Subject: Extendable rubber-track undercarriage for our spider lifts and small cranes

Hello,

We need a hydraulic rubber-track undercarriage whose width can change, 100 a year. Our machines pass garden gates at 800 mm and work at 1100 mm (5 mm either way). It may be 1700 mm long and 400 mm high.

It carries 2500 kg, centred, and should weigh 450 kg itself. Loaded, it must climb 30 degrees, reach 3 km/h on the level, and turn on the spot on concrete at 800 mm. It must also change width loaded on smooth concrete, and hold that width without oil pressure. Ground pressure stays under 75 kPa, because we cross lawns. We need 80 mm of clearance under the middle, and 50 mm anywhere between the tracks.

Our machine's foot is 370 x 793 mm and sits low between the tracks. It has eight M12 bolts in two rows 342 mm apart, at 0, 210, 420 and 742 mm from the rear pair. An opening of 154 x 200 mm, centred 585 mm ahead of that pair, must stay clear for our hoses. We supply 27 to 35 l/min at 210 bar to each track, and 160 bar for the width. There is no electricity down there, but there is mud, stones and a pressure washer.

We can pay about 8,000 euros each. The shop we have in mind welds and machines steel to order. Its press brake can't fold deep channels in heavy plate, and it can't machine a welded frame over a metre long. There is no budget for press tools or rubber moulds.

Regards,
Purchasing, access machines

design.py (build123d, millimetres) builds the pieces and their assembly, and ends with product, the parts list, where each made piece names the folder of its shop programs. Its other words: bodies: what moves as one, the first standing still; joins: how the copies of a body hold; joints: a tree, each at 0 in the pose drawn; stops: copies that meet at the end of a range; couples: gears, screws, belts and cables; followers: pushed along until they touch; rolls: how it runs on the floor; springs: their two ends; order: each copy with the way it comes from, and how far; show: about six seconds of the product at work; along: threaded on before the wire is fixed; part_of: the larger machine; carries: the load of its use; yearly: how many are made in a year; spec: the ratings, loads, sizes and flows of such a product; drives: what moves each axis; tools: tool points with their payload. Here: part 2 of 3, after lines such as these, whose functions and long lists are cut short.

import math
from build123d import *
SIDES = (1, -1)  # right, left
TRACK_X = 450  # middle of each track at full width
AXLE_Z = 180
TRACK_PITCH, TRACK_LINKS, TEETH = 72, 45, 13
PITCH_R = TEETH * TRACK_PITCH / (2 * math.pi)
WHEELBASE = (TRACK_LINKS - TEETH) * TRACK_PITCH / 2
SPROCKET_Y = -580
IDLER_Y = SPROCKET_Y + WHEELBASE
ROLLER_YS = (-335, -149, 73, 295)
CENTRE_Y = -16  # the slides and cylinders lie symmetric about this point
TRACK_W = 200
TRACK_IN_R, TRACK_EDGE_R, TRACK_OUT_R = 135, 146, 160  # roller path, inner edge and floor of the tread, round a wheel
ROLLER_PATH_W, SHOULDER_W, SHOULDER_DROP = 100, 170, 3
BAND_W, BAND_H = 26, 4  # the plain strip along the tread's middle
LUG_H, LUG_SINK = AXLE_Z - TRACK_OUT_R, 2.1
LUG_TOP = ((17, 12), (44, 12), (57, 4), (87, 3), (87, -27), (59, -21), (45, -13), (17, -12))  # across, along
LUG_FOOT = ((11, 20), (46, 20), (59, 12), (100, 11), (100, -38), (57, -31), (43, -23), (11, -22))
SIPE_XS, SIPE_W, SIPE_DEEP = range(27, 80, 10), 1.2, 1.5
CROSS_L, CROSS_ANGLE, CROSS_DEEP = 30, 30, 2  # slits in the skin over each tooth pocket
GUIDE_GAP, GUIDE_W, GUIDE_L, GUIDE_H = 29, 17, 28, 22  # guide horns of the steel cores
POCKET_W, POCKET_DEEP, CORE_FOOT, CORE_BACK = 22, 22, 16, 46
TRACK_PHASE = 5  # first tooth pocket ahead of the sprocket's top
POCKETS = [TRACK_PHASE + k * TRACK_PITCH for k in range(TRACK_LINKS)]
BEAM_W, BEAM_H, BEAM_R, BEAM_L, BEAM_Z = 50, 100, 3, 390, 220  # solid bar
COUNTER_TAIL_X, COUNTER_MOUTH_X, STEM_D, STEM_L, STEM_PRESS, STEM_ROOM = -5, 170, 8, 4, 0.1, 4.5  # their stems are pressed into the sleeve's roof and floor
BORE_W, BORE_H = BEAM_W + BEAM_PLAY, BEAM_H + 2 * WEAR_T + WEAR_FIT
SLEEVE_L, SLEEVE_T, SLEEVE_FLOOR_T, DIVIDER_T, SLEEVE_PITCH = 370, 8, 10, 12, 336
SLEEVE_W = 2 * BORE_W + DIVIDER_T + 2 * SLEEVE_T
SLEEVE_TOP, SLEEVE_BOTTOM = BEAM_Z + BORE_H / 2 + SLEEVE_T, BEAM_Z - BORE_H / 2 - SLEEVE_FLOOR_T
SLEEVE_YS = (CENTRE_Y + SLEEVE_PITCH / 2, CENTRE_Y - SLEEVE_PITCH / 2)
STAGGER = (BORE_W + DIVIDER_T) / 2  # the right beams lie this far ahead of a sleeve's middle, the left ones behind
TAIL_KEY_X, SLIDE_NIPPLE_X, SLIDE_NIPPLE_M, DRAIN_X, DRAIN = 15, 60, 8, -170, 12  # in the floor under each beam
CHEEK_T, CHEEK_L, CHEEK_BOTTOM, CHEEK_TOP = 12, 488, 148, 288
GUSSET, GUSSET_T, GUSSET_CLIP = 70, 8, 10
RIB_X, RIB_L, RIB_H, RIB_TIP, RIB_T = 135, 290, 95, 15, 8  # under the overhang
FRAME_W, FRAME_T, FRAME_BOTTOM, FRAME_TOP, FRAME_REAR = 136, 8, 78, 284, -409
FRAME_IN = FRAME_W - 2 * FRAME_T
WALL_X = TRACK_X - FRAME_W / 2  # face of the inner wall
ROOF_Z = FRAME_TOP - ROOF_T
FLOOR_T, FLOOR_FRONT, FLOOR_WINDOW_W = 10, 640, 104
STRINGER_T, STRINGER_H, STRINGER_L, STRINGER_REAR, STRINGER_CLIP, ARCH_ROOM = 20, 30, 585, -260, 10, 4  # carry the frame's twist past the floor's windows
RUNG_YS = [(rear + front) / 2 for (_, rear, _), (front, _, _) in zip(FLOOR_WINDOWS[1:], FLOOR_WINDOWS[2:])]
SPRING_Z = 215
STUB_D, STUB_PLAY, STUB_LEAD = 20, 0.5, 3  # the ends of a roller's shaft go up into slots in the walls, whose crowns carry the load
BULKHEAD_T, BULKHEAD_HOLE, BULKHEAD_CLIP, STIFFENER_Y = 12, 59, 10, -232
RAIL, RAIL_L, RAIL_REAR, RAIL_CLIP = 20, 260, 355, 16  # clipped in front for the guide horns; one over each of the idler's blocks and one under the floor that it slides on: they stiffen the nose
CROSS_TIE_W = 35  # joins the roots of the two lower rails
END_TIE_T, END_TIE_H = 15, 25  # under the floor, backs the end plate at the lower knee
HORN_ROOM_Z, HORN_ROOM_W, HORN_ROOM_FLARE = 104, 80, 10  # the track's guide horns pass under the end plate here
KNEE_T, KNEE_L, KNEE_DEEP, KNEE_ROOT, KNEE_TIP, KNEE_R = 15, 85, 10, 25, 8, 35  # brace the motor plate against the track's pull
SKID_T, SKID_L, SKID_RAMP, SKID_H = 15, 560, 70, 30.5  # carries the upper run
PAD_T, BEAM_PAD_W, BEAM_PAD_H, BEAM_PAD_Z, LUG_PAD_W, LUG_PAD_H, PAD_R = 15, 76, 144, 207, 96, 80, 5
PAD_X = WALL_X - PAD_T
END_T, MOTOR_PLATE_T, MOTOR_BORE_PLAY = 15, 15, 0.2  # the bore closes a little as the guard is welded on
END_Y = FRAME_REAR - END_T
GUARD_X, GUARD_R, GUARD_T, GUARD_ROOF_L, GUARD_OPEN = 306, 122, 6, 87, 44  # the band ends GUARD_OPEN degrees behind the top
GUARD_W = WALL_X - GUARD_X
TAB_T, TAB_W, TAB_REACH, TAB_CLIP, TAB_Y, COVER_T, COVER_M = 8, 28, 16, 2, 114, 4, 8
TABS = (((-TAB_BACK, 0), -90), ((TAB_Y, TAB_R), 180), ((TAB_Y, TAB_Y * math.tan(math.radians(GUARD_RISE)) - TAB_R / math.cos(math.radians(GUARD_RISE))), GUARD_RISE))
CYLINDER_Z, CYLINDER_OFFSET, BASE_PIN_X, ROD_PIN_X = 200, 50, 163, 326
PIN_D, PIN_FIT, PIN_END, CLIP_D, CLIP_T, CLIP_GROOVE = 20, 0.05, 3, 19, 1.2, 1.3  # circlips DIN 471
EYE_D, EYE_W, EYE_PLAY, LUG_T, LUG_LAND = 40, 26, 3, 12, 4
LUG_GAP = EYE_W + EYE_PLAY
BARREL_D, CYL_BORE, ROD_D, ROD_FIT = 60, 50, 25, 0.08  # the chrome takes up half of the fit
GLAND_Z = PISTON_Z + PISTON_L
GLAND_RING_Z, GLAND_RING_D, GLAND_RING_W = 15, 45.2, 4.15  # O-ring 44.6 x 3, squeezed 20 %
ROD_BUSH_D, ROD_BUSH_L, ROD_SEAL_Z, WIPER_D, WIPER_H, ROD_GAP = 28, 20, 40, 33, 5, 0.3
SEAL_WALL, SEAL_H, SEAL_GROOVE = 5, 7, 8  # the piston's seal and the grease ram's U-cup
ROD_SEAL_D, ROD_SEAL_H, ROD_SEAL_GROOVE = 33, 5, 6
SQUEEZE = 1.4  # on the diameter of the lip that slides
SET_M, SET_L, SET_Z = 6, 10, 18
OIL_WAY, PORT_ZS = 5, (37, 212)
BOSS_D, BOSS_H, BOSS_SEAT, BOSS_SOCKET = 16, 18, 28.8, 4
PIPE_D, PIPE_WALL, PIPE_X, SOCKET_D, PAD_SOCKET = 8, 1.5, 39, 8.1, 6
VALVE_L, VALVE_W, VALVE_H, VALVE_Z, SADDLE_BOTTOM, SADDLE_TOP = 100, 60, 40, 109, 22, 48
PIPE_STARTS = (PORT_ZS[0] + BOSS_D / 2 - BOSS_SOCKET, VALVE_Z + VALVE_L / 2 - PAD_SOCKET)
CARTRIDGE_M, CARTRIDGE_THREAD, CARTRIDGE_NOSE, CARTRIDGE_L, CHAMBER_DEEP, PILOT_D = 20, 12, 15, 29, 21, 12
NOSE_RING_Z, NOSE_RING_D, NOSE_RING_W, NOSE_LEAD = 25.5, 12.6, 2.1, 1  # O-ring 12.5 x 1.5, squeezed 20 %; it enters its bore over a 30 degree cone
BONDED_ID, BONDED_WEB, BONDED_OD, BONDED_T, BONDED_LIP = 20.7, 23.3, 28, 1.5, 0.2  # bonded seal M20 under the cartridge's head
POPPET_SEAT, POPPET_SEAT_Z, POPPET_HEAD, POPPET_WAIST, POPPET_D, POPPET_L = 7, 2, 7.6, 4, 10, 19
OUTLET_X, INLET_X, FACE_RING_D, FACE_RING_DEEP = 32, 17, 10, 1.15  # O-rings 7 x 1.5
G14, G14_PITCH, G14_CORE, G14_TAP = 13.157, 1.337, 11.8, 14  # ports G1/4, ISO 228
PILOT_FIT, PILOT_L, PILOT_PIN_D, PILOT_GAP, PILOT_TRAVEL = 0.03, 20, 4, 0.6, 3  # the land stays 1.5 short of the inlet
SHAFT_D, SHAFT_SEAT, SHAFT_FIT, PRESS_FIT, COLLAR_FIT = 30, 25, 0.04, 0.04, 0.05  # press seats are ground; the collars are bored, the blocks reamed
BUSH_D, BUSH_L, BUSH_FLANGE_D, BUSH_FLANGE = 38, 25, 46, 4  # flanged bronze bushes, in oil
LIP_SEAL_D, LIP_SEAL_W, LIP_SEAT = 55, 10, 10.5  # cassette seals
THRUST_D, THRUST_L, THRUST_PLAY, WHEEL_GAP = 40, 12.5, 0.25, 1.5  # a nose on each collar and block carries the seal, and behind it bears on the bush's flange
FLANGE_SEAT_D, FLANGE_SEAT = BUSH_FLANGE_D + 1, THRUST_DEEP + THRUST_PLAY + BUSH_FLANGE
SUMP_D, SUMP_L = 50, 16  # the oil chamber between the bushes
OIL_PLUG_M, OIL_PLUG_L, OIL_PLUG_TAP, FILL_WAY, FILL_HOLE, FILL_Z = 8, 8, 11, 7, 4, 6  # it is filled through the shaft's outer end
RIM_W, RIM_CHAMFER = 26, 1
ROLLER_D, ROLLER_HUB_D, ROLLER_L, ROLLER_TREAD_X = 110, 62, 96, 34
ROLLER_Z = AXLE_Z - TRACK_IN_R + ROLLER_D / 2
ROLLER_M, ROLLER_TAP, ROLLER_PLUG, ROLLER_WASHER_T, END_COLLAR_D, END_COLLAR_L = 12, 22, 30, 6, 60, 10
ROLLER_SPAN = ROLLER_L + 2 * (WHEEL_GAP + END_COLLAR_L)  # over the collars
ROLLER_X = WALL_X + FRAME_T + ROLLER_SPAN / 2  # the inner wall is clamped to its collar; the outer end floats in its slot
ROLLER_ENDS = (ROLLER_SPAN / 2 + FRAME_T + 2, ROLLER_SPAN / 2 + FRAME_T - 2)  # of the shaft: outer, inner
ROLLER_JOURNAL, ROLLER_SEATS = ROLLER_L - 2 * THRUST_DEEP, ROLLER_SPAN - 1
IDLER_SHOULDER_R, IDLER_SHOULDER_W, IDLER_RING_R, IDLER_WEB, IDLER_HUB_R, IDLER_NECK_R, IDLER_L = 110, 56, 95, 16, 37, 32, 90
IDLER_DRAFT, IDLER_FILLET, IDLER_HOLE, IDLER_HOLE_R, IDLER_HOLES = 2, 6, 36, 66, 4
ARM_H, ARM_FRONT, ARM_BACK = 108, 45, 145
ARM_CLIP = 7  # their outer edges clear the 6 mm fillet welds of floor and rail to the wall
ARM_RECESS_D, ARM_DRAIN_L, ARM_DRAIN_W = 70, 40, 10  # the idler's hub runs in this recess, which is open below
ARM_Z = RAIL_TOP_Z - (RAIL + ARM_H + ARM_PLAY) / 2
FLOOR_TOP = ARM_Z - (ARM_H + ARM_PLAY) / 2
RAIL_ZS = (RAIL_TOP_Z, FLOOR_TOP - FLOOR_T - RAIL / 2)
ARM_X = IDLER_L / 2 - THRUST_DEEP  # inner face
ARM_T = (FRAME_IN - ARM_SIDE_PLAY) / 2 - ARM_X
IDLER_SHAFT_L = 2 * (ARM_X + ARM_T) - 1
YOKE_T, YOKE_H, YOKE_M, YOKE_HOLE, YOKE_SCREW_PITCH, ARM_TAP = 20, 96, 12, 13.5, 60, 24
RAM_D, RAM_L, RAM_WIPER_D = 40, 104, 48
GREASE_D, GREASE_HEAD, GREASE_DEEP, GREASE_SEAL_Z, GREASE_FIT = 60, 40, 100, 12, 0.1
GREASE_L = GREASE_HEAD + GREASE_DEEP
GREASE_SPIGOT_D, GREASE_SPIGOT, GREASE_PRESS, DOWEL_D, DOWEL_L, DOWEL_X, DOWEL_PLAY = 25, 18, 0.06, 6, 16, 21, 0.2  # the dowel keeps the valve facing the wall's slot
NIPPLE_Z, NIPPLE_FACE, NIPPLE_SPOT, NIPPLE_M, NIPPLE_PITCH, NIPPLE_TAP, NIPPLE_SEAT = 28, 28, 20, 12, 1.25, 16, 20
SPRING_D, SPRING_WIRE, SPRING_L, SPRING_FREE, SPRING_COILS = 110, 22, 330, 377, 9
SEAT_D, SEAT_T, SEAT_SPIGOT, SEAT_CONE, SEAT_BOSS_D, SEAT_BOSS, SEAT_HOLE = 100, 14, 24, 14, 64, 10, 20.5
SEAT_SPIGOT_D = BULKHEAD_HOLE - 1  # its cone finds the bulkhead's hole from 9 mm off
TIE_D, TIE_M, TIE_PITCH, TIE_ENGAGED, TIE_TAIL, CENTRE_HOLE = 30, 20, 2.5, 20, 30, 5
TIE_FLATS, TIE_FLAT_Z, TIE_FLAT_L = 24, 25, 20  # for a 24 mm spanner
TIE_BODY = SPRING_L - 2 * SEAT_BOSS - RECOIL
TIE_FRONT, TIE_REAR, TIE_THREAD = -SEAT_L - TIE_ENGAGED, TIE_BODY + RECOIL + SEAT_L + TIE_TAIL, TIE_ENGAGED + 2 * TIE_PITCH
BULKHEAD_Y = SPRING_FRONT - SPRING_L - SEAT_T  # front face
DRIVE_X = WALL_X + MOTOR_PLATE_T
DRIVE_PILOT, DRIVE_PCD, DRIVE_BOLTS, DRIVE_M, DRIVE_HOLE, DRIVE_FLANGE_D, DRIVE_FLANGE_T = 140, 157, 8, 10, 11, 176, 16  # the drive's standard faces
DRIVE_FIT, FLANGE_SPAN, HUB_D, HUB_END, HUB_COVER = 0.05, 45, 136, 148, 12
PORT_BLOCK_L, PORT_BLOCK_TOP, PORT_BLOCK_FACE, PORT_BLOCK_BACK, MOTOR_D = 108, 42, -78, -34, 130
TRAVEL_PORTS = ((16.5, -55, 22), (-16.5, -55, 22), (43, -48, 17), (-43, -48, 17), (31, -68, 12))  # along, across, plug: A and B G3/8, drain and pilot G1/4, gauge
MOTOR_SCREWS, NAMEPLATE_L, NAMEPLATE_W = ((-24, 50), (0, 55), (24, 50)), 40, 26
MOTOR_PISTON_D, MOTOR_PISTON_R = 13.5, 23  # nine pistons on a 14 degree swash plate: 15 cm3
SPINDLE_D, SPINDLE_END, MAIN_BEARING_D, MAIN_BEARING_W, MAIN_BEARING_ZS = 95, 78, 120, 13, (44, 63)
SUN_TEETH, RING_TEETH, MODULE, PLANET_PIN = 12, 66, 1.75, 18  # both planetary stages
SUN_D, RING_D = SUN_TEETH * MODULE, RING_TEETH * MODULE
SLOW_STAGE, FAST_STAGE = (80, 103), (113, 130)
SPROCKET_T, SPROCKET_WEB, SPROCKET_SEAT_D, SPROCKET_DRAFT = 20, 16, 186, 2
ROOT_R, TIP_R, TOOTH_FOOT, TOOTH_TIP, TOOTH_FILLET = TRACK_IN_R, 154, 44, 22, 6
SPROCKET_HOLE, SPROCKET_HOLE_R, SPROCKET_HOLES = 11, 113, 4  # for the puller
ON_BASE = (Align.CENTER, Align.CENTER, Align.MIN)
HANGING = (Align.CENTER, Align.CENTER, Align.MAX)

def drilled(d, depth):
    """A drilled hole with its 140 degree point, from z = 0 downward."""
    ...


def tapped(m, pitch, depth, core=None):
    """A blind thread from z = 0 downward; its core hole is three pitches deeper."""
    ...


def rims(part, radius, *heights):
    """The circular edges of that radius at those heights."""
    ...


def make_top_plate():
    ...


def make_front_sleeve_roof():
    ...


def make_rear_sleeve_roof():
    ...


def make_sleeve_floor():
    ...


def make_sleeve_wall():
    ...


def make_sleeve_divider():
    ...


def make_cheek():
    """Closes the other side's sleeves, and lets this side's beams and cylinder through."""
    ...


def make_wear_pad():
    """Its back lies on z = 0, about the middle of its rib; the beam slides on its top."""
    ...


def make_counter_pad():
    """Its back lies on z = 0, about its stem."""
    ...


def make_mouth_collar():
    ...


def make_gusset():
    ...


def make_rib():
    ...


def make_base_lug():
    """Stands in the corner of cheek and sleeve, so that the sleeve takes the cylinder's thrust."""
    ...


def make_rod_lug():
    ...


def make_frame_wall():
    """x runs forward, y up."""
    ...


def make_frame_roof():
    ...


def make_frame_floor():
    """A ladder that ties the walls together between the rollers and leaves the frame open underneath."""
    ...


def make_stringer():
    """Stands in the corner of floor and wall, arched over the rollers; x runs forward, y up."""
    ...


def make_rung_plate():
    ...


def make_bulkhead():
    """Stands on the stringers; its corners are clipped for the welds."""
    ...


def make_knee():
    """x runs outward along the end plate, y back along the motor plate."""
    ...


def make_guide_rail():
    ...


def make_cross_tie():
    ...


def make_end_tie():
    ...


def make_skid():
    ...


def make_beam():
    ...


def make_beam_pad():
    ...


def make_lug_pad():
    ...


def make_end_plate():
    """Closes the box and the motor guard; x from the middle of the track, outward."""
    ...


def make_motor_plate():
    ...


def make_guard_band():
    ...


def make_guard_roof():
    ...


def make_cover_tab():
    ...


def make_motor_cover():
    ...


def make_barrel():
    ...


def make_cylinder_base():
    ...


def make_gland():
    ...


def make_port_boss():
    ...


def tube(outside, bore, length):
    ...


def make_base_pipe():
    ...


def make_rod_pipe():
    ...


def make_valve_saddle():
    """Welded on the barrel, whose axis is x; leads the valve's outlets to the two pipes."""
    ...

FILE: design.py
# ================================================================ wheels
def wheel_bore(length):
    """One bore for both bushes, with the oil chamber between them, and at each end the seats of a flange and a seal."""
    with BuildPart(mode=Mode.PRIVATE) as bore:
        with BuildSketch(Plane.XZ):
            end, floor, flange = length / 2, length / 2 - LIP_SEAT, length / 2 - FLANGE_SEAT
            half = [(SUMP_D / 2, SUMP_L / 2), (BUSH_D / 2, SUMP_L / 2), (BUSH_D / 2, flange - 0.5), (BUSH_D / 2 + 0.5, flange), (FLANGE_SEAT_D / 2, flange), (FLANGE_SEAT_D / 2, floor),
                    (LIP_SEAL_D / 2, floor), (LIP_SEAL_D / 2, end - 0.5), (LIP_SEAL_D / 2 + 0.5, end), (0, end)]
            Polygon(*[(r, -z) for r, z in half[::-1]], *half, align=None)
        revolve(axis=Axis.Z)
    return bore.part


def make_roller():
    """A middle rim between the guide horns, and a tread outside each row of them."""
    bore = wheel_bore(ROLLER_L)
    with BuildPart() as roller:
        with BuildSketch(Plane.XZ):
            Rectangle(ROLLER_D / 2, ROLLER_L, align=(Align.MIN, Align.CENTER))
            with Locations(*[(ROLLER_HUB_D / 2, s * (ROLLER_TREAD_X + RIM_W / 2) / 2) for s in SIDES]):
                Rectangle(ROLLER_D, ROLLER_TREAD_X - RIM_W / 2, align=(Align.MIN, Align.CENTER), mode=Mode.SUBTRACT)
        revolve(axis=Axis.Z)
        chamfer(rims(roller, ROLLER_D / 2, ROLLER_L / 2, -ROLLER_L / 2), RIM_CHAMFER)
        add(bore, mode=Mode.SUBTRACT)
    return roller.part


def stepped_shaft(length, journal, seat):
    """A ground journal for the bushes, and a press seat at each end."""
    with BuildPart() as shaft:
        Cylinder(seat / 2, length)
        Cylinder((SHAFT_D - SHAFT_FIT) / 2, journal)
        chamfer(rims(shaft, seat / 2, length / 2, -length / 2), 1)
        chamfer(rims(shaft, (SHAFT_D - SHAFT_FIT) / 2, journal / 2, -journal / 2), 0.3)
    return shaft.part


def fill_way(end, plug):
    """The oil's way from a shaft's end to the wheel's chamber; its plug lies that far below the end."""
    way = drilled(FILL_WAY, end - FILL_Z + FILL_HOLE / 2)
    with BuildPart(mode=Mode.PRIVATE) as waste:
        with Locations((0, 0, end)):
            add(way)
            Cylinder(OIL_PLUG_M / 2, plug + OIL_PLUG_TAP, align=HANGING)
        with Locations(Plane((0, 0, FILL_Z), z_dir=(0, -1, 0))):
            Cylinder(FILL_HOLE / 2, SHAFT_D, align=ON_BASE)
    return waste.part


def make_roller_shaft():
    blank, thread, way = stepped_shaft(ROLLER_SEATS, ROLLER_JOURNAL, SHAFT_SEAT + COLLAR_FIT), tapped(ROLLER_M, 1.75, ROLLER_TAP), fill_way(ROLLER_ENDS[0], ROLLER_PLUG)
    outer, inner = ROLLER_ENDS
    with BuildPart() as shaft:
        add(blank)
        with Locations((0, 0, -inner)):
            Cylinder(STUB_D / 2, outer + inner, align=ON_BASE)
        chamfer(rims(shaft, STUB_D / 2, outer, -inner), 0.5)
        with Locations(*[Plane((0, 0, s * end), z_dir=(0, 0, s)) for s, end in zip(SIDES, ROLLER_ENDS)]):
            add(thread, mode=Mode.SUBTRACT)
        add(way, mode=Mode.SUBTRACT)
    return shaft.part


def make_end_collar():
    with BuildPart() as collar:
        Cylinder(END_COLLAR_D / 2, END_COLLAR_L, align=ON_BASE)
        Cylinder(THRUST_D / 2, THRUST_L, align=HANGING)
        Hole(SHAFT_SEAT / 2)
        chamfer(rims(collar, END_COLLAR_D / 2, END_COLLAR_L), 3)
        chamfer(rims(collar, THRUST_D / 2, -THRUST_L), 0.5)
        chamfer(rims(collar, SHAFT_SEAT / 2, -THRUST_L), 0.3)
    return collar.part


def idler_section(stock=0):
    """Half the idler's section, in radius and width; stock is added to the faces that are turned."""
    web, shoulder, hub, rim = IDLER_WEB / 2, IDLER_SHOULDER_W / 2, IDLER_L / 2 + stock, RIM_W / 2 + stock
    lean = stock / 3  # draft of the faces that are turned
    half = [(0, hub), (IDLER_HUB_R - IDLER_DRAFT, hub), (IDLER_HUB_R, web), (IDLER_RING_R, web), (IDLER_RING_R + IDLER_DRAFT, shoulder + stock),
            (IDLER_SHOULDER_R + stock - lean, shoulder + stock), (IDLER_SHOULDER_R + stock, rim), (TRACK_IN_R + stock - lean, rim)]
    with BuildSketch(Plane.XZ) as section:
        Polygon(*[(r, -z) for r, z in half], (TRACK_IN_R + stock, 0), *half[::-1], align=None)
        fillet([v for v in section.vertices() if abs(abs(v.Y) - web) < 0.001], IDLER_FILLET)
        fillet([v for v in section.vertices() if abs(abs(v.Y) - rim) + abs(v.X - IDLER_SHOULDER_R - stock) < 0.001], 2 + stock)
    return section.sketch


def cast_hole(d, thickness):
    """A hole that moulds itself: it widens both ways from the parting."""
    with BuildPart(mode=Mode.PRIVATE) as hole:
        Cone(d / 2, d / 2 + thickness * math.tan(math.radians(3)), thickness, align=ON_BASE)
        mirror(about=Plane.XY)
    return hole.part


def make_idler():
    section, bore, hole, neck = idler_section(), wheel_bore(IDLER_L), cast_hole(IDLER_HOLE, IDLER_WEB), tube(2 * IDLER_HUB_R, 2 * IDLER_NECK_R, IDLER_L)
    with BuildPart() as idler:
        revolve(section, axis=Axis.Z)
        with Locations(*[Plane((0, 0, s * IDLER_SHOULDER_W / 2), z_dir=(0, 0, s)) for s in SIDES]):
            add(neck, mode=Mode.SUBTRACT)
        chamfer(rims(idler, TRACK_IN_R, RIM_W / 2, -RIM_W / 2) + rims(idler, IDLER_SHOULDER_R, IDLER_SHOULDER_W / 2, -IDLER_SHOULDER_W / 2), RIM_CHAMFER)
        add(bore, mode=Mode.SUBTRACT)
        with PolarLocations(IDLER_HOLE_R, IDLER_HOLES):
            add(hole, mode=Mode.SUBTRACT)
    return idler.part


def make_idler_shaft():
    blank, way = stepped_shaft(IDLER_SHAFT_L, 2 * ARM_X, SHAFT_SEAT + PRESS_FIT), fill_way(IDLER_SHAFT_L / 2, 0)
    with BuildPart() as shaft:
        add(blank)
        add(way, mode=Mode.SUBTRACT)
    return shaft.part


def sprocket_sketch():
    with BuildSketch() as outline:
        Circle(ROOT_R)
        foot = math.sqrt(ROOT_R**2 - (TOOTH_FOOT / 2) ** 2)
        with PolarLocations(0, TEETH):
            Polygon((foot - 4, -TOOTH_FOOT / 2 - 2), (TIP_R, -TOOTH_TIP / 2), (TIP_R, TOOTH_TIP / 2), (foot - 4, TOOTH_FOOT / 2 + 2), align=None)
        fillet([v for v in outline.vertices() if abs(v.Y) > 0.001], TOOTH_FILLET)
    return outline.sketch


def sprocket_disc():
    """The toothed disc as it is cast, with draft both ways from its middle."""
    outline = sprocket_sketch()
    with BuildPart() as disc:
        extrude(outline, amount=SPROCKET_T / 2, taper=SPROCKET_DRAFT)
        mirror(about=Plane.XY)
    return disc.part


def make_sprocket():
    disc = sprocket_disc()
    with BuildPart() as sprocket:
        add(disc)
        with Locations(*[Plane((0, 0, s * SPROCKET_WEB / 2), z_dir=(0, 0, s)) for s in SIDES]):
            Cylinder(SPROCKET_SEAT_D / 2, SPROCKET_T, align=ON_BASE, mode=Mode.SUBTRACT)
        Hole(DRIVE_PILOT / 2)
        chamfer(rims(sprocket, DRIVE_PILOT / 2, SPROCKET_WEB / 2, -SPROCKET_WEB / 2), 0.5)
        with PolarLocations(DRIVE_PCD / 2, DRIVE_BOLTS, 180 / DRIVE_BOLTS):
            Hole(DRIVE_HOLE / 2)
        with PolarLocations(SPROCKET_HOLE_R, SPROCKET_HOLES):
            Hole(SPROCKET_HOLE / 2)
    return sprocket.part


# ================================================================ tensioner
def make_slide_block():
    """Carries the right end of the idler's shaft between floor and rail; x runs forward from the axle, y up, z away from the idler."""
    thread = tapped(YOKE_M, 1.75, ARM_TAP)
    with BuildPart() as block:
        with Locations(((ARM_FRONT - ARM_BACK) / 2, ARM_Z - AXLE_Z)):
            Box(ARM_FRONT + ARM_BACK, ARM_H, ARM_T, align=ON_BASE)
        chamfer(block.edges().group_by(Axis.Z)[-1].filter_by(Axis.X), ARM_CLIP)
        with BuildSketch():
            Circle(ARM_RECESS_D / 2)
            with Locations((0, ARM_Z - AXLE_Z - ARM_H / 2)):
                SlotOverall(ARM_DRAIN_L, ARM_DRAIN_W)
            Circle(THRUST_D / 2, mode=Mode.SUBTRACT)
        extrude(amount=THRUST_L, mode=Mode.SUBTRACT)
        Hole(SHAFT_SEAT / 2)
        chamfer(rims(block, THRUST_D / 2, 0), 0.5)
        chamfer(rims(block, SHAFT_SEAT / 2, 0), 0.3)
        with Locations(*[Plane((-ARM_BACK, ARM_Z - AXLE_Z + s * YOKE_SCREW_PITCH / 2, ARM_T / 2), z_dir=(-1, 0, 0)) for s in SIDES]):
            add(thread, mode=Mode.SUBTRACT)
    return block.part


def make_left_slide_block():
    right = make_slide_block()
    with BuildPart() as block:
        mirror(right, about=Plane.XY)
    return block.part


def make_yoke():
    with BuildPart() as yoke:
        with BuildSketch():
            RectangleRounded(2 * (ARM_X + ARM_T), YOKE_H, PAD_R)
        extrude(amount=YOKE_T)
        with Locations((0, SPRING_Z - ARM_Z)):
            Hole(GREASE_SPIGOT_D / 2)
            with GridLocations(2 * DOWEL_X, 0, 2, 1):  # one for each side of the machine
                Hole((DOWEL_D + DOWEL_PLAY) / 2)
        chamfer(rims(yoke, GREASE_SPIGOT_D / 2, YOKE_T), 0.5)
        with GridLocations(2 * ARM_X + ARM_T, YOKE_SCREW_PITCH, 2, 2):
            Hole(YOKE_HOLE / 2)
    return yoke.part


def make_ram():
    """z runs back from its tip; the tie rod is screwed into its rear end."""
    thread = tapped(TIE_M, TIE_PITCH, TIE_ENGAGED + 3)
    with BuildPart() as ram:
        with BuildSketch(Plane.XZ):
            r = (RAM_D - ROD_FIT) / 2
            Polygon((0, 0), (r - 1.5, 0), (r, 4), (r, RAM_L), (0, RAM_L), align=None)
        revolve(axis=Axis.Z)
        with Locations((0, 0, RAM_L)):
            add(thread, mode=Mode.SUBTRACT)
    return ram.part


def make_grease_barrel():
    """z runs back from the yoke; the valve stands on +x, and shuts the cross hole with its tip."""
    way, dowel = drilled(OIL_WAY, GREASE_HEAD - NIPPLE_Z + OIL_WAY / 2), drilled(DOWEL_D, DOWEL_L - 4)
    with BuildPart() as barrel:
        Cylinder(GREASE_D / 2, GREASE_L, align=ON_BASE)
        Cylinder((GREASE_SPIGOT_D + GREASE_PRESS) / 2, GREASE_SPIGOT, align=HANGING)
        for d, start, length in ((RAM_D + GREASE_FIT, 0, GREASE_DEEP), (RAM_D + 2 * SEAL_WALL, GREASE_SEAL_Z, SEAL_GROOVE), (RAM_WIPER_D, 0, WIPER_H)):
            with Locations((0, 0, GREASE_L - start)):
                Cylinder(d / 2, length, align=HANGING, mode=Mode.SUBTRACT)
        chamfer(rims(barrel, GREASE_D / 2, GREASE_L) + rims(barrel, (GREASE_SPIGOT_D + GREASE_PRESS) / 2, -GREASE_SPIGOT), 1)
        chamfer(rims(barrel, RAM_WIPER_D / 2, GREASE_L), 0.5)
        with Locations((0, 0, GREASE_HEAD)):
            add(way, mode=Mode.SUBTRACT)
        with Locations(Location((DOWEL_X, 0, 0), (180, 0, 0))):
            add(dowel, mode=Mode.SUBTRACT)
        with Locations(Plane((NIPPLE_FACE, 0, NIPPLE_Z), z_dir=(1, 0, 0))):
            Cylinder(NIPPLE_SPOT / 2, NIPPLE_FACE, align=ON_BASE, mode=Mode.SUBTRACT)
            for d, depth in ((NIPPLE_M, NIPPLE_TAP), (round(NIPPLE_M - NIPPLE_PITCH + 0.01, 1), NIPPLE_SEAT), (OIL_WAY, NIPPLE_FACE)):
                Cylinder(d / 2, depth, align=HANGING, mode=Mode.SUBTRACT)
    return barrel.part


def make_spring_seat():
    """The spring stands on z = 0, round the boss."""
    with BuildPart() as seat:
        with BuildSketch(Plane.XZ):
            back = -SEAT_T - SEAT_SPIGOT
            Polygon((0, back), (RAM_D / 2, back), (SEAT_SPIGOT_D / 2, back + SEAT_CONE), (SEAT_SPIGOT_D / 2, -SEAT_T), (SEAT_D / 2, -SEAT_T), (SEAT_D / 2, 0),
                    (SEAT_BOSS_D / 2, 0), (SEAT_BOSS_D / 2, SEAT_BOSS), (0, SEAT_BOSS), align=None)
        revolve(axis=Axis.Z)
        Hole(SEAT_HOLE / 2)
        chamfer(rims(seat, SEAT_BOSS_D / 2, SEAT_BOSS), 1)
    return seat.part


def make_tie_rod():
    """Its front shoulder, at z = 0, clamps a seat to the ram; its rear shoulder ends the recoil."""
    with BuildPart() as rod:
        with Locations((0, 0, TIE_FRONT)):
            Cylinder(TIE_M / 2, TIE_REAR - TIE_FRONT, align=ON_BASE)
        chamfer(rod.edges().filter_by(GeomType.CIRCLE), 1.5)
        Cylinder(TIE_D / 2, TIE_BODY, align=ON_BASE)
        with Locations(*[(s * TIE_FLATS, 0, TIE_FLAT_Z) for s in SIDES]):
            Box(TIE_FLATS, TIE_D, TIE_FLAT_L, mode=Mode.SUBTRACT)
        with Locations((0, 0, TIE_REAR)):  # centre hole, 60 degrees
            Cone(0, CENTRE_HOLE / 2, CENTRE_HOLE * math.cos(math.radians(30)), align=HANGING, mode=Mode.SUBTRACT)
    return rod.part


def make_recoil_spring():
    # The room that the coils take
    return tube(SPRING_D, SPRING_D - 2 * SPRING_WIRE, SPRING_L)


# ================================================================ bought: rubber track
def track_station(along, sink=0):
    """A place on the track's floor of the tread: x across, y the way the upper run goes, z outward. The sprocket's axle is the origin; round the wheels it lies deeper by sink."""
    bend = math.pi * PITCH_R
    along %= TRACK_LINKS * TRACK_PITCH
    back = along >= WHEELBASE + bend
    along -= back * (WHEELBASE + bend)
    turn = math.degrees(max(along - WHEELBASE, 0) / PITCH_R)
    run = min(along, WHEELBASE)
    return Location((0, WHEELBASE - run if back else run, 0), (-turn - 180 * back, 0, 0)) * Location((0, 0, TRACK_OUT_R - sink * (turn > 0)))


def tread_lug():
    with BuildPart() as part:
        for height, outline in ((-SHOULDER_DROP - 3, LUG_FOOT), (LUG_H, LUG_TOP)):
            with BuildSketch(Plane.XY.offset(height)):
                Polygon(*outline[::-1], align=None)
        loft(ruled=True)
        with Locations(*[(x, 0, LUG_H) for x in SIPE_XS]):
            Box(SIPE_W, TRACK_PITCH, 2 * SIPE_DEEP, mode=Mode.SUBTRACT)
    return part.part


def forged_core():
    """What shows of a steel core: the bar that a sprocket tooth drives, and the two guide horns."""
    floor = TRACK_IN_R - TRACK_OUT_R
    with BuildPart() as core:
        with BuildSketch(Plane.YZ):
            Polygon((-CORE_FOOT / 2, floor), (CORE_FOOT / 2, floor), (CORE_BACK / 2, floor + POCKET_DEEP + 1), (-CORE_BACK / 2, floor + POCKET_DEEP + 1), align=None)
        extrude(amount=POCKET_W / 2)
        for height, wide, long, out in ((floor + 3, GUIDE_W, GUIDE_L, 0), (floor - GUIDE_H, GUIDE_W - 8, GUIDE_L - 8, 2)):
            with BuildSketch(Plane.XY.offset(height)):
                with Locations((GUIDE_GAP / 2 + out + wide / 2, 0)):
                    Rectangle(wide, long)
        loft(ruled=True)
        mirror(about=Plane.YZ)
    return core.part


def make_track():
    """Between the cores the track's middle is a thin skin, slit crosswise above each tooth's pocket."""
    right, core = tread_lug(), forged_core()
    left = right.mirror(Plane.YZ)
    half = [(POCKET_W / 2, TRACK_IN_R + POCKET_DEEP), (POCKET_W / 2, TRACK_IN_R), (ROLLER_PATH_W / 2, TRACK_IN_R), (TRACK_W / 2, TRACK_EDGE_R),
            (TRACK_W / 2, TRACK_OUT_R - SHOULDER_DROP), (SHOULDER_W / 2, TRACK_OUT_R), (BAND_W / 2, TRACK_OUT_R), (BAND_W / 2 - 1, TRACK_OUT_R + BAND_H)]
    with BuildPart() as track:
        with BuildSketch(Plane.XZ) as section:
            Polygon(*half, *[(-x, r) for x, r in half[::-1]], align=None)
        extrude(amount=WHEELBASE, dir=(0, 1, 0))
        revolve(section.sketch, axis=Axis.X, revolution_arc=180)
        add(track.part.rotate(Axis((0, WHEELBASE / 2, 0), (1, 0, 0)), 180))
        add([track_station(at + share * TRACK_PITCH, sink) * shape for at in POCKETS for share, sink, shape in ((0.25, LUG_SINK, left), (-0.25, LUG_SINK, right), (0.5, 0, core))])
        with Locations(*[track_station(at) * Location((0, 0, BAND_H), s * CROSS_ANGLE) for at in POCKETS for s in SIDES]):
            Box(SIPE_W, CROSS_L, 2 * CROSS_DEEP, mode=Mode.SUBTRACT)
    return track.part


# ================================================================ bought: travel drive
# Gears are drawn as their pitch cylinders, and bearings and seals as plain rings
def make_drive_case():
    """The fixed half: port block, piston motor's housing with swash plate and brake, flange, spindle, main bearings, and the slow planets on their pins."""
    with BuildPart() as case:
        with BuildSketch(Plane.XZ):
            Polygon((0, PORT_BLOCK_BACK), (MOTOR_D / 2, PORT_BLOCK_BACK), (MOTOR_D / 2, -MOTOR_PLATE_T), ((DRIVE_PILOT - DRIVE_FIT) / 2, 1 - MOTOR_PLATE_T), ((DRIVE_PILOT - DRIVE_FIT) / 2, 0),
                    (DRIVE_FLANGE_D / 2, 0), (DRIVE_FLANGE_D / 2, DRIVE_FLANGE_T), (DRIVE_PILOT / 2, DRIVE_FLANGE_T), (DRIVE_PILOT / 2, 21), (SPINDLE_D / 2, 21),
                    (SPINDLE_D / 2, SPINDLE_END), (0, SPINDLE_END), align=None)
            with Locations(*[(SPINDLE_D / 2, z) for z in (24, *MAIN_BEARING_ZS)]):  # face seal and two angular ball bearings
                Rectangle((MAIN_BEARING_D - SPINDLE_D - DRIVE_FIT) / 2, MAIN_BEARING_W, align=Align.MIN)
        revolve(axis=Axis.Z)
        with BuildSketch(Plane.XY.offset(PORT_BLOCK_BACK)):
            with Locations((0, PORT_BLOCK_TOP)):
                Rectangle(PORT_BLOCK_L, MOTOR_D, align=(Align.CENTER, Align.MAX))
            Circle(DRIVE_PILOT / 2 - 1, mode=Mode.INTERSECT)
        extrude(amount=PORT_BLOCK_FACE + 3 - PORT_BLOCK_BACK)
        with Locations((0, -4, PORT_BLOCK_FACE)):  # counterbalance valve's cover
            Box(PORT_BLOCK_L - 16, 72, 3, align=ON_BASE)
        with BuildSketch(Plane((0, -4, PORT_BLOCK_FACE))):  # nameplate
            Ellipse(NAMEPLATE_L / 2, NAMEPLATE_W / 2)
        extrude(amount=-0.5)
        with BuildSketch(Plane.XY.offset(PORT_BLOCK_BACK)):  # heads of the motor's own screws
            with Locations(*MOTOR_SCREWS):
                Circle(6.5)
                RegularPolygon(3, 6, major_radius=False, mode=Mode.SUBTRACT)
        extrude(amount=-8)
        for along, across, plug in TRAVEL_PORTS:  # plugged as delivered
            with BuildSketch(Plane((along, PORT_BLOCK_TOP, across), z_dir=(0, 1, 0))):
                Circle(plug / 2)
                RegularPolygon(plug / 5, 6, mode=Mode.SUBTRACT)
            extrude(amount=3)
        with BuildSketch(*[Plane((s * PORT_BLOCK_L / 2, 8, -56), z_dir=(s, 0, 0)) for s in SIDES]):  # the spool's end caps
            RegularPolygon(12, 6, major_radius=False)
        extrude(amount=8)
        with BuildSketch(Plane.YZ):  # the motor's room, ended by the swash plate
            Polygon((-40, PORT_BLOCK_BACK), (40, PORT_BLOCK_BACK), (40, 22), (-40, 42), align=None)
        room = extrude(amount=40, both=True, mode=Mode.PRIVATE)
        add(room & Solid.make_cylinder(37, HUB_END, Plane.XY.offset(PORT_BLOCK_BACK)), mode=Mode.SUBTRACT)
        with Locations(*[(0, 0, z) for z in (-26, -21, -16)]):  # room for the brake's plates
            Cylinder(46, 2, mode=Mode.SUBTRACT)
        Cylinder(9.05, SPINDLE_END, align=ON_BASE, mode=Mode.SUBTRACT)
        with PolarLocations((RING_D + SUN_D) / 4, 3):
            with Locations((0, 0, SPINDLE_END)):
                Cylinder(PLANET_PIN / 2, SLOW_STAGE[0] - SPINDLE_END, align=ON_BASE)
            with Locations((0, 0, SLOW_STAGE[0])):
                Cylinder((RING_D - SUN_D) / 4 - 0.1, SLOW_STAGE[1] - SLOW_STAGE[0], align=ON_BASE)
        with PolarLocations(DRIVE_PCD / 2, DRIVE_BOLTS, 180 / DRIVE_BOLTS):
            Cylinder(DRIVE_M / 2, DRIVE_FLANGE_T, align=ON_BASE, mode=Mode.SUBTRACT)
    return case.part

def make_drive_hub():
    """The turning half: sprocket flange, ring gear and cover with its oil plugs."""
    back, pilot = FLANGE_SPAN - DRIVE_FLANGE_T, (DRIVE_PILOT - DRIVE_FIT) / 2
    with BuildPart() as hub:
        with BuildSketch(Plane.XZ):
            Polygon((MAIN_BEARING_D / 2, 21.5), (pilot, 21.5), (pilot, back), (DRIVE_FLANGE_D / 2, back), (DRIVE_FLANGE_D / 2, FLANGE_SPAN), (pilot, FLANGE_SPAN),
                    (pilot, FLANGE_SPAN + SPROCKET_WEB), (HUB_D / 2, FLANGE_SPAN + SPROCKET_WEB + 2), (HUB_D / 2, HUB_END - 5), (HUB_D / 2 - 3, HUB_END - 2),
                    (RING_D / 2, HUB_END - 2), (RING_D / 2, HUB_END - 4), (0, HUB_END - 4), (0, HUB_END - HUB_COVER), (RING_D / 2, HUB_END - HUB_COVER),
                    (RING_D / 2, SPINDLE_END), (MAIN_BEARING_D / 2, SPINDLE_END), align=None)
            with Locations((MAIN_BEARING_D / 2, MAIN_BEARING_ZS[0] + MAIN_BEARING_W + 0.05)):  # shoulder between the bearings
                Rectangle(5, MAIN_BEARING_ZS[1] - MAIN_BEARING_ZS[0] - MAIN_BEARING_W - 0.1, align=(Align.MAX, Align.MIN))
        revolve(axis=Axis.Z)
        with BuildSketch(Plane.XY.offset(HUB_END - 4)):
            with Locations((0, 42), (42, 0)):
                Circle(9)
                RegularPolygon(3.5, 6, mode=Mode.SUBTRACT)
        extrude(amount=4)
        with Locations((0, 0, back)), PolarLocations(DRIVE_PCD / 2, DRIVE_BOLTS, 180 / DRIVE_BOLTS):
            Cylinder(DRIVE_M / 2, DRIVE_FLANGE_T, align=ON_BASE, mode=Mode.SUBTRACT)
    return hub.part


def make_drive_carrier():
    """The fast planets on their carrier, with the slow stage's sun."""
    with BuildPart() as carrier:
        with Locations((0, 0, SLOW_STAGE[0])):
            Cylinder(SUN_D / 2, FAST_STAGE[0] - 2 - SLOW_STAGE[0], align=ON_BASE)
        with Locations((0, 0, SLOW_STAGE[1] + 0.5)):
            Cylinder(SPINDLE_D / 2, FAST_STAGE[0] - SLOW_STAGE[1] - 2.5, align=ON_BASE)
        with PolarLocations((RING_D + SUN_D) / 4, 3):
            with Locations((0, 0, FAST_STAGE[0])):
                Cylinder(PLANET_PIN / 2, 2, align=HANGING)
                Cylinder((RING_D - SUN_D) / 4 - 0.1, FAST_STAGE[1] - FAST_STAGE[0], align=ON_BASE)
        Hole(6.05)
    return carrier.part


def make_drive_rotor():
    """The motor's cylinder barrel with nine pistons and the brake's plates, its shaft, and the fast stage's sun."""
    with BuildPart() as rotor:
        with BuildSketch(Plane.XZ):
            Polygon((0, PORT_BLOCK_BACK + 0.1), (33, PORT_BLOCK_BACK + 0.1), (33, 8), (9, 8), (9, SPINDLE_END), (6, SPINDLE_END), (6, FAST_STAGE[0]),
                    (SUN_D / 2, FAST_STAGE[0]), (SUN_D / 2, FAST_STAGE[1]), (6, HUB_END - HUB_COVER - 0.5), (0, HUB_END - HUB_COVER - 0.5), align=None)
        revolve(axis=Axis.Z)
        with Locations(*[(0, 0, z) for z in (-26, -21, -16)]):
            Cylinder(45, 1.8)
        with Locations((0, 0, 8)), PolarLocations(MOTOR_PISTON_R, 9):
            Cylinder(MOTOR_PISTON_D / 2, 16, align=ON_BASE)
    return rotor.part


# ================================================================ bought: standard parts
def cap_screw(d, length, head, key):
    with BuildPart() as screw:
        Cylinder(d / 2, length, align=HANGING)
        Cylinder(head / 2, d, align=ON_BASE)
        chamfer(rims(screw, d / 2, -length) + rims(screw, head / 2, d), 0.6)
        with BuildSketch(Plane.XY.offset(d)):
            RegularPolygon(key / 2, 6, major_radius=False)
        extrude(amount=-0.55 * d, mode=Mode.SUBTRACT)
    return screw.part


def hexagon(flats, height):
    with BuildPart(mode=Mode.PRIVATE) as head:
        with BuildSketch():
            RegularPolygon(flats / 2, 6, major_radius=False)
        extrude(amount=height)
        Cone(flats / 2 + 1.7 * height, flats / 2, height, align=ON_BASE, mode=Mode.INTERSECT)
    return head.part


def hex_bolt(d, length, flats, height):
    head = hexagon(flats, height)
    with BuildPart() as bolt:
        Cylinder(d / 2, length, align=HANGING)
        chamfer(rims(bolt, d / 2, -length), 0.6)
        add(head)
    return bolt.part


def make_lock_nut():
    head = hexagon(30, 18)
    with BuildPart() as nut:
        add(head)
        Cylinder(14, 24, align=ON_BASE)
        Hole(TIE_M / 2)
    return nut.part


def make_set_screw():
    with BuildPart() as screw:
        Cylinder(SET_M / 2, SET_L, align=HANGING)
        chamfer(rims(screw, SET_M / 2, -SET_L), 0.6)
        with BuildSketch():
            RegularPolygon(1.5, 6, major_radius=False)
        extrude(amount=-3, mode=Mode.SUBTRACT)
    return screw.part


def make_port_plug():
    with BuildPart() as plug:
        Cylinder(G14 / 2, 12, align=HANGING)
        Cylinder(9, 3, align=ON_BASE)
        with BuildSketch(Plane.XY.offset(3)):
            RegularPolygon(3, 6, major_radius=False)
        extrude(amount=-7, mode=Mode.SUBTRACT)
    return plug.part


def make_oil_plug():
    with BuildPart() as plug:
        Cylinder(OIL_PLUG_M / 2, OIL_PLUG_L, align=HANGING)
        chamfer(rims(plug, OIL_PLUG_M / 2, 0, -OIL_PLUG_L), 0.6)
        with BuildSketch():
            RegularPolygon(2, 6, major_radius=False)
        extrude(amount=-4, mode=Mode.SUBTRACT)
    return plug.part


def make_dowel():
    with BuildPart() as dowel:
        Cylinder(DOWEL_D / 2, DOWEL_L, align=ON_BASE)
        chamfer(rims(dowel, DOWEL_D / 2, 0, DOWEL_L), 0.6)
    return dowel.part


def make_wheel_bush():
    """Hangs from its thrust face."""
    with BuildPart() as bush:
        Cylinder(BUSH_D / 2, BUSH_L, align=HANGING)
        Cylinder(BUSH_FLANGE_D / 2, BUSH_FLANGE, align=HANGING)
        Hole(SHAFT_D / 2)
        chamfer(rims(bush, BUSH_D / 2, -BUSH_L) + rims(bush, SHAFT_D / 2, 0), 0.5)
        with Locations(*[(s * SHAFT_D / 2, 0, 0) for s in SIDES]):  # oil grooves
            Cylinder(1.5, BUSH_L, align=HANGING, mode=Mode.SUBTRACT)
    return bush.part


def make_check_cartridge():
    """Oil enters at the nose, lifts the poppet, and leaves by the cross holes; z = 0 is the block's face."""
    head, groove = hexagon(24, 7), tube(CARTRIDGE_M, NOSE_RING_D, NOSE_RING_W)
    with BuildPart() as cartridge:
        with Locations((0, 0, BONDED_T)):
            add(head)
            Cylinder(BONDED_OD / 2 + 0.25, 2, align=ON_BASE)
            Cylinder(CARTRIDGE_M / 2, CARTRIDGE_THREAD + BONDED_T, align=HANGING)
        Cylinder((CARTRIDGE_NOSE - SHAFT_FIT) / 2, CARTRIDGE_L, align=HANGING)
        with Locations((0, 0, -NOSE_RING_Z - NOSE_RING_W / 2)):
            add(groove, mode=Mode.SUBTRACT)
        with Locations((0, 0, -CARTRIDGE_L)):
            Cylinder(POPPET_SEAT / 2, POPPET_L, align=ON_BASE, mode=Mode.SUBTRACT)
        with Locations((0, 0, POPPET_SEAT_Z - CARTRIDGE_L)):
            Cylinder((POPPET_D + PILOT_FIT) / 2, POPPET_L + PILOT_TRAVEL - POPPET_SEAT_Z, align=ON_BASE, mode=Mode.SUBTRACT)
        with Locations((0, 0, OUTLET_X - VALVE_L / 2)):
            Cylinder(OIL_WAY / 2, CARTRIDGE_M, rotation=(90, 0, 0), mode=Mode.SUBTRACT)
    return cartridge.part


def make_poppet():
    """The cartridge's moving part, shut: a cone on the seat, a waist at the cross holes, and a guide. Its closing spring and the guide's vent are not drawn"""
    with BuildPart() as poppet:
        with BuildSketch(Plane.XZ):
            head, guide = POPPET_SEAT_Z + (POPPET_HEAD - POPPET_SEAT) / 2, POPPET_L - 5
            Polygon((0, 0), (POPPET_SEAT / 2 - POPPET_SEAT_Z, 0), (POPPET_HEAD / 2, head), (POPPET_HEAD / 2, head + 1), (POPPET_WAIST / 2, head + 3), (POPPET_WAIST / 2, guide),
                    (POPPET_D / 2, guide), (POPPET_D / 2, POPPET_L), (0, POPPET_L), align=None)
        revolve(axis=Axis.Z)
    return poppet.part


def nipple_head():
    """The cone head that a grease gun grips, DIN 71412."""
    with BuildPart(mode=Mode.PRIVATE) as head:
        with BuildSketch(Plane.XZ):
            Polygon((0, 0), (3, 0), (2.45, 1.4), (2.45, 2.8), (3.25, 3.8), (3.25, 4.9), (1.6, 7.5), (0, 7.5), align=None)
        revolve(axis=Axis.Z)
    return head.part


def make_slide_nipple():
    head = nipple_head()
    with BuildPart() as nipple:
        Cylinder(SLIDE_NIPPLE_M / 2, 5.5, align=HANGING)
        chamfer(rims(nipple, SLIDE_NIPPLE_M / 2, -5.5), 0.6)
        with BuildSketch():
            RegularPolygon(4.5, 6, major_radius=False, rotation=30)
        extrude(amount=3)
        with Locations((0, 0, 3)):
            add(head)
            Cylinder(1.25, 8.5, align=HANGING, mode=Mode.SUBTRACT)
        with Locations((0, 0, 10.5)):
            Cylinder(1, 1, mode=Mode.SUBTRACT)
        with Locations((0, 0, 9.6)):  # the ball that shuts it
            Sphere(0.9)
    return nipple.part


def make_grease_nipple():
    """Track adjuster valve: one turn lifts its cone off the seat, and the grease leaves along the vent groove while 11 turns still hold it. z = 0 is the barrel's spot face."""
    body, head = hexagon(14, 8), nipple_head()
    with BuildPart() as nipple:
        with BuildSketch(Plane.XZ):
            Polygon((0, -NIPPLE_SEAT - 1), (OIL_WAY / 2 - 1, -NIPPLE_SEAT - 1), (OIL_WAY / 2 + 2, 2 - NIPPLE_SEAT), (OIL_WAY / 2 + 2, 1 - NIPPLE_TAP), (NIPPLE_M / 2, 1 - NIPPLE_TAP),
                    (NIPPLE_M / 2, 1), (0, 1), align=None)
        revolve(axis=Axis.Z)
        with Locations((NIPPLE_M / 2, 0, 1)):
            Box(3, 2, NIPPLE_TAP, align=HANGING, mode=Mode.SUBTRACT)
        with Locations((0, 0, 1)):
            add(body)
        with Locations((0, 0, 9)):
            add(head)
            Cylinder(1, NIPPLE_SEAT + 10, align=HANGING, mode=Mode.SUBTRACT)
    return nipple.part


def make_circlip():
    inner = CLIP_D / 2
    with BuildPart() as clip:
        with BuildSketch():
            with Locations((0, 0.5)):
                Circle(inner + 2.1)
            with Locations((0, -0.6 * inner)):
                Rectangle(11.6, inner + 4, align=(Align.CENTER, Align.MAX))
            Circle(inner + 4, mode=Mode.INTERSECT)
            Circle(inner, mode=Mode.SUBTRACT)
            Rectangle(3.6, CLIP_D, align=(Align.CENTER, Align.MAX), mode=Mode.SUBTRACT)
            with Locations((-3.8, -10.9), (3.8, -10.9)):
                Circle(1, mode=Mode.SUBTRACT)
        extrude(amount=CLIP_T)
    return clip.part


def seal(bore, outside, height, section):
    """A seal whose section is given in shares of its wall and height."""
    with BuildPart() as ring:
        with BuildSketch(Plane.XZ):
            Polygon(*[(bore / 2 + a * (outside - bore) / 2, b * height) for a, b in section], align=None)
        revolve(axis=Axis.Z)
    return ring.part


U_CUP = ((0.55, 0.35), (0.3, 1), (0.12, 1), (0, 0.82), (0.2, 0.5), (0.2, 0), (0.93, 0), (1, 0.82), (0.88, 1), (0.75, 1))
CASSETTE = ((0, 0), (1, 0), (1, 0.92), (0.92, 1), (0.3, 1), (0, 0.86), (0.3, 0.7), (0, 0.54), (0.3, 0.38), (0, 0.22))
BONDED = ((0, 0.3), (0.25, -BONDED_LIP / BONDED_T), (1, 0), (1, 1), (0.25, 1 + BONDED_LIP / BONDED_T), (0, 0.7))
PISTON_SEAL = ((0, 0), (0.8, 0), (1, 0.25), (1, 0.75), (0.8, 1), (0, 1))
WIPER = ((0.25, 0), (1, 0), (1, 1), (0.45, 1), (0.15, 1.4), (0, 1.4), (0, 1.2))


def o_ring(bore, cord):
    with BuildPart() as ring:
        Torus((bore + cord) / 2, cord / 2)
    return ring.part


# ================================================================ places
def across(s, x, y, z, thickness=0):
    """A plate that lies square to x on side s, from x outward: its own x points forward and its y up."""
    return Plane.YZ.offset(x if s > 0 else -x - thickness).location * Location((y, z, 0))


def outward(s, x, y, z):
    """Own z outward on side s, own y up."""
    return Plane((s * x, y, z), x_dir=(0, s, 0), z_dir=(s, 0, 0)).location


def backward(s, y, z, x=0):
    """On the track frame of side s: own z to the rear, own x to the right, own y up."""
    return Plane((s * TRACK_X + x, y, z), x_dir=(1, 0, 0), z_dir=(0, -1, 0)).location


def tensioner(s, y):
    """On the spring's axis: own z to the rear, own x outward."""
    return backward(s, y, SPRING_Z) * Rotation(0, 0, 90 - 90 * s)


def turned(s, x, y, z):
    """On the right side at that place, or on the left side, turned half round the centre frame."""
    return Location((0, CENTRE_Y, 0), 90 - 90 * s) * Location((x, y, z))


def cylinder(s, z=0, x=0):
    """On the width cylinder of side s."""
    return turned(s, -BASE_PIN_X, CYLINDER_OFFSET, CYLINDER_Z) * Plane((z, 0, x), x_dir=(0, 0, 1), z_dir=(1, 0, 0)).location


def valve(s, x=0, y=0, z=0):
    """On the valve saddle's face."""
    return turned(s, VALVE_Z - BASE_PIN_X + x, CYLINDER_OFFSET + y, CYLINDER_Z + SADDLE_TOP + z)


def both_ends(place, z):
    """At z each way from a place, facing away from it."""
    return [place * Rotation(90 - 90 * e, 0, 0) * Location((0, 0, z)) for e in SIDES]


def bolt_circle(place):
    return [place * Rotation(0, 0, (k + 0.5) * 360 / DRIVE_BOLTS) * Location((DRIVE_PCD / 2, 0, 0)) for k in range(DRIVE_BOLTS)]


FLIP = Rotation(180, 0, 0)
BEAM_YS = {s: [y + s * STAGGER for y in SLEEVE_YS] for s in SIDES}
ROLLERS = [outward(s, ROLLER_X, y, ROLLER_Z) for s in SIDES for y in ROLLER_YS]
IDLERS = [outward(s, TRACK_X, IDLER_Y, AXLE_Z) for s in SIDES]
WHEELS = [(at, ROLLER_L) for at in ROLLERS] + [(at, IDLER_L) for at in IDLERS]
DRIVES = [outward(s, DRIVE_X, SPROCKET_Y, AXLE_Z) for s in SIDES]
HUBS = [at * Rotation(0, 0, 90 - s * math.degrees((TRACK_PHASE + (s > 0) * TRACK_PITCH / 2) / PITCH_R)) for s, at in zip(SIDES, DRIVES)]
TRACKS = [Location((TRACK_X, IDLER_Y, AXLE_Z)) * FLIP, Location((-TRACK_X, SPROCKET_Y, AXLE_Z))]
PINS = [turned(s, x, CYLINDER_OFFSET, CYLINDER_Z) for s in SIDES for x in (-BASE_PIN_X, ROD_PIN_X)]
CARTRIDGES = [valve(s, e * VALVE_L / 2, 0, VALVE_H / 2) * Rotation(0, e * 90, 0) for s in SIDES for e in SIDES]
WEAR_PADS = [Plane((s * x, y, BEAM_Z - up * BORE_H / 2), x_dir=(s, 0, 0), z_dir=(0, 0, up)).location
             for s in SIDES for x, up in ((TAIL_KEY_X, 1), ((SLEEVE_L + CHEEK_T) / 2, -1)) for y in BEAM_YS[s]]
COUNTER_PADS = [Plane((s * x, y, BEAM_Z - up * BORE_H / 2), z_dir=(0, 0, up)).location for s in SIDES for x, up in ((COUNTER_TAIL_X, -1), (COUNTER_MOUTH_X, 1)) for y in BEAM_YS[s]]
BOLT_SEATS = [(at * Location((0, 0, ROLLER_ENDS[0])), at * FLIP * Location((0, 0, ROLLER_SPAN / 2 + FRAME_T))) for at in ROLLERS]  # on the shaft's outer end, and on the inner wall
KNEE_ZS = (FRAME_TOP - KNEE_T, HORN_ROOM_Z)
LUG_ZS = (CYLINDER_Z - LUG_GAP / 2 - LUG_T, CYLINDER_Z + LUG_GAP / 2)
FLANGE_THREADS = {z: [{"male": False, "d": DRIVE_M, "pitch": 1.5, "from": [*at.position][:2] + [z], "to": [*at.position][:2] + [z + DRIVE_FLANGE_T]} for at in bolt_circle(Location())]
                  for z in (0, FLANGE_SPAN - DRIVE_FLANGE_T)}

if __name__ == "__main__":
    def copies(piece, places):
        return [place * piece for place in places]

    assembly = Compound(children=[
        Location((0, 0, SLEEVE_TOP)) * make_top_plate(),  # Top plate-1
        Location((0, SLEEVE_YS[0], SLEEVE_TOP - SLEEVE_T)) * make_front_sleeve_roof(),  # Front sleeve roof-1
        Location((0, SLEEVE_YS[1], SLEEVE_TOP - SLEEVE_T)) * make_rear_sleeve_roof(),  # Rear sleeve roof-1
        *copies(make_sleeve_floor(), [Location((0, y, SLEEVE_BOTTOM)) for y in SLEEVE_YS]),  # Sleeve floor
        *copies(make_sleeve_divider(), [Location((0, y + DIVIDER_T / 2, BEAM_Z), (90, 0, 0)) for y in SLEEVE_YS]),  # Sleeve divider
        *copies(make_sleeve_wall(), [Location((0, y + e * SLEEVE_W / 2, BEAM_Z), (e * 90, 0, 0)) for y in SLEEVE_YS for e in SIDES]),  # Sleeve wall
        *copies(make_cheek(), [outward(s, SLEEVE_L / 2, CENTRE_Y, 0) for s in SIDES]),  # Cheek
        *copies(make_mouth_collar(), [outward(s, SLEEVE_L / 2 + CHEEK_T, y, BEAM_Z) for s in SIDES for y in SLEEVE_YS]),  # Mouth collar
        *copies(make_gusset(), [turned(s, SLEEVE_L / 2, e * (SLEEVE_PITCH - SLEEVE_W) / 2, SLEEVE_TOP - GUSSET_T) * Rotation(0, 0, 135 + 45 * e) for s in SIDES for e in SIDES]),  # Gusset
        *copies(make_rib(), [across(s, RIB_X, SLEEVE_YS[0] + SLEEVE_W / 2, SLEEVE_TOP, RIB_T) for s in SIDES]),  # Rib
        *copies(make_base_lug(), [turned(s, -BASE_PIN_X, CYLINDER_OFFSET, z) * Rotation(0, 0, 180) for s in SIDES for z in LUG_ZS]),  # Base lug
        *copies(make_wear_pad(), WEAR_PADS),  # Wear pad
        *copies(make_counter_pad(), COUNTER_PADS),  # Counter pad
        *copies(make_slide_nipple(), [Location((s * SLIDE_NIPPLE_X, y, SLEEVE_BOTTOM)) * FLIP for s in SIDES for y in BEAM_YS[s]]),  # Slide nipple

        *copies(make_frame_wall(), [across(s, x, 0, 0, FRAME_T) for s in SIDES for x in (TRACK_X + FRAME_IN / 2, WALL_X)]),  # Frame wall
        *copies(make_frame_roof(), [Location((s * TRACK_X, 0, ROOF_Z)) for s in SIDES]),  # Frame roof
        *copies(make_frame_floor(), [Location((s * TRACK_X, 0, FLOOR_TOP - FLOOR_T)) for s in SIDES]),  # Frame floor
        *copies(make_stringer(), [across(s, TRACK_X + e * (FRAME_IN - STRINGER_T) / 2 - STRINGER_T / 2, 0, 0, STRINGER_T) for s in SIDES for e in SIDES]),  # Stringer
        *copies(make_rung_plate(), [Location((s * TRACK_X, y, FLOOR_TOP)) for s in SIDES for y in RUNG_YS]),  # Rung plate
        *copies(make_bulkhead(), [backward(s, y, 0) for s in SIDES for y in (BULKHEAD_Y, STIFFENER_Y)]),  # Bulkhead
        *copies(make_guide_rail(), [Location((s * (TRACK_X + e * (FRAME_IN - RAIL) / 2), RAIL_REAR, z)) for s in SIDES for z in RAIL_ZS for e in SIDES]),  # Guide rail
        *copies(make_cross_tie(), [Location((s * TRACK_X, RAIL_REAR + CROSS_TIE_W / 2, RAIL_ZS[1])) for s in SIDES]),  # Cross tie
        *copies(make_end_tie(), [Location((s * TRACK_X, FRAME_REAR + END_TIE_T / 2, FLOOR_TOP - FLOOR_T - END_TIE_H / 2)) for s in SIDES]),  # End tie
        *copies(make_skid(), [across(s, TRACK_X - SKID_T / 2, CENTRE_Y, FRAME_TOP, SKID_T) for s in SIDES]),  # Skid
        *copies(make_beam_pad(), [outward(s, PAD_X, y, BEAM_PAD_Z) for s in SIDES for y in BEAM_YS[s]]),  # Beam pad
        *copies(make_beam(), [outward(s, PAD_X - BEAM_L, y, BEAM_Z) for s in SIDES for y in BEAM_YS[s]]),  # Beam
        *copies(make_lug_pad(), [outward(s, PAD_X, CENTRE_Y + s * CYLINDER_OFFSET, CYLINDER_Z) for s in SIDES]),  # Lug pad
        *copies(make_rod_lug(), [turned(s, ROD_PIN_X, CYLINDER_OFFSET, z) for s in SIDES for z in LUG_ZS]),  # Rod lug
        *copies(make_end_plate(), [backward(s, FRAME_REAR if s > 0 else END_Y, 0) * Rotation(0, 90 - 90 * s, 0) for s in SIDES]),  # End plate
        *copies(make_motor_plate(), [across(s, WALL_X, SPROCKET_Y, AXLE_Z, MOTOR_PLATE_T) for s in SIDES]),  # Motor plate
        *copies(make_knee(), [Plane((s * DRIVE_X, END_Y, z + KNEE_T * (s > 0)), x_dir=(s, 0, 0), z_dir=(0, 0, -s)).location for s in SIDES for z in KNEE_ZS]),  # Knee
        *copies(make_guard_band(), [across(s, GUARD_X, SPROCKET_Y, AXLE_Z, GUARD_W) for s in SIDES]),  # Guard band
        *copies(make_guard_roof(), [Location((s * (GUARD_X + GUARD_W / 2), END_Y - GUARD_ROOF_L / 2, AXLE_Z + GUARD_R - GUARD_T)) for s in SIDES]),  # Guard roof
        *copies(make_cover_tab(), [across(s, GUARD_X, SPROCKET_Y, AXLE_Z, TAB_T) * Location((x, y, 0), angle) for s in SIDES for (x, y), angle in TABS]),  # Cover tab
        *copies(make_motor_cover(), [across(s, GUARD_X - COVER_T, SPROCKET_Y, AXLE_Z, COVER_T) for s in SIDES]),  # Motor cover
        *copies(hex_bolt(COVER_M, 12, 13, 5.3), [outward(s, GUARD_X - COVER_T, SPROCKET_Y + x, AXLE_Z + y) * FLIP for s in SIDES for (x, y), _ in TABS]),  # Cover bolt

        *copies(make_barrel(), [cylinder(s) for s in SIDES]),  # Barrel
        *copies(make_cylinder_base(), [cylinder(s) for s in SIDES]),  # Cylinder base
        *copies(make_valve_saddle(), [valve(s, z=-SADDLE_TOP) for s in SIDES]),  # Valve saddle
        *copies(make_port_boss(), [cylinder(s, z, BOSS_SEAT) * Rotation(0, 90, 0) * Rotation(0, 0, 180 * (z < VALVE_Z)) for s in SIDES for z in PORT_ZS]),  # Port boss
        *copies(make_base_pipe(), [cylinder(s, PIPE_STARTS[0], PIPE_X) for s in SIDES]),  # Base pipe
        *copies(make_rod_pipe(), [cylinder(s, PIPE_STARTS[1], PIPE_X) for s in SIDES]),  # Rod pipe
        *copies(make_gland(), [cylinder(s, GLAND_Z) for s in SIDES]),  # Gland
        *copies(o_ring(44.6, 3), [cylinder(s, GLAND_Z + GLAND_RING_Z + GLAND_RING_W / 2) for s in SIDES]),  # Gland O-ring
        *copies(tube(ROD_BUSH_D, ROD_D, ROD_BUSH_L), [cylinder(s, GLAND_Z) for s in SIDES]),  # Rod bush
        *copies(seal(ROD_D - SQUEEZE, ROD_SEAL_D, ROD_SEAL_H, U_CUP), [cylinder(s, GLAND_Z + ROD_SEAL_Z + ROD_SEAL_GROOVE) * FLIP for s in SIDES]),  # Rod seal
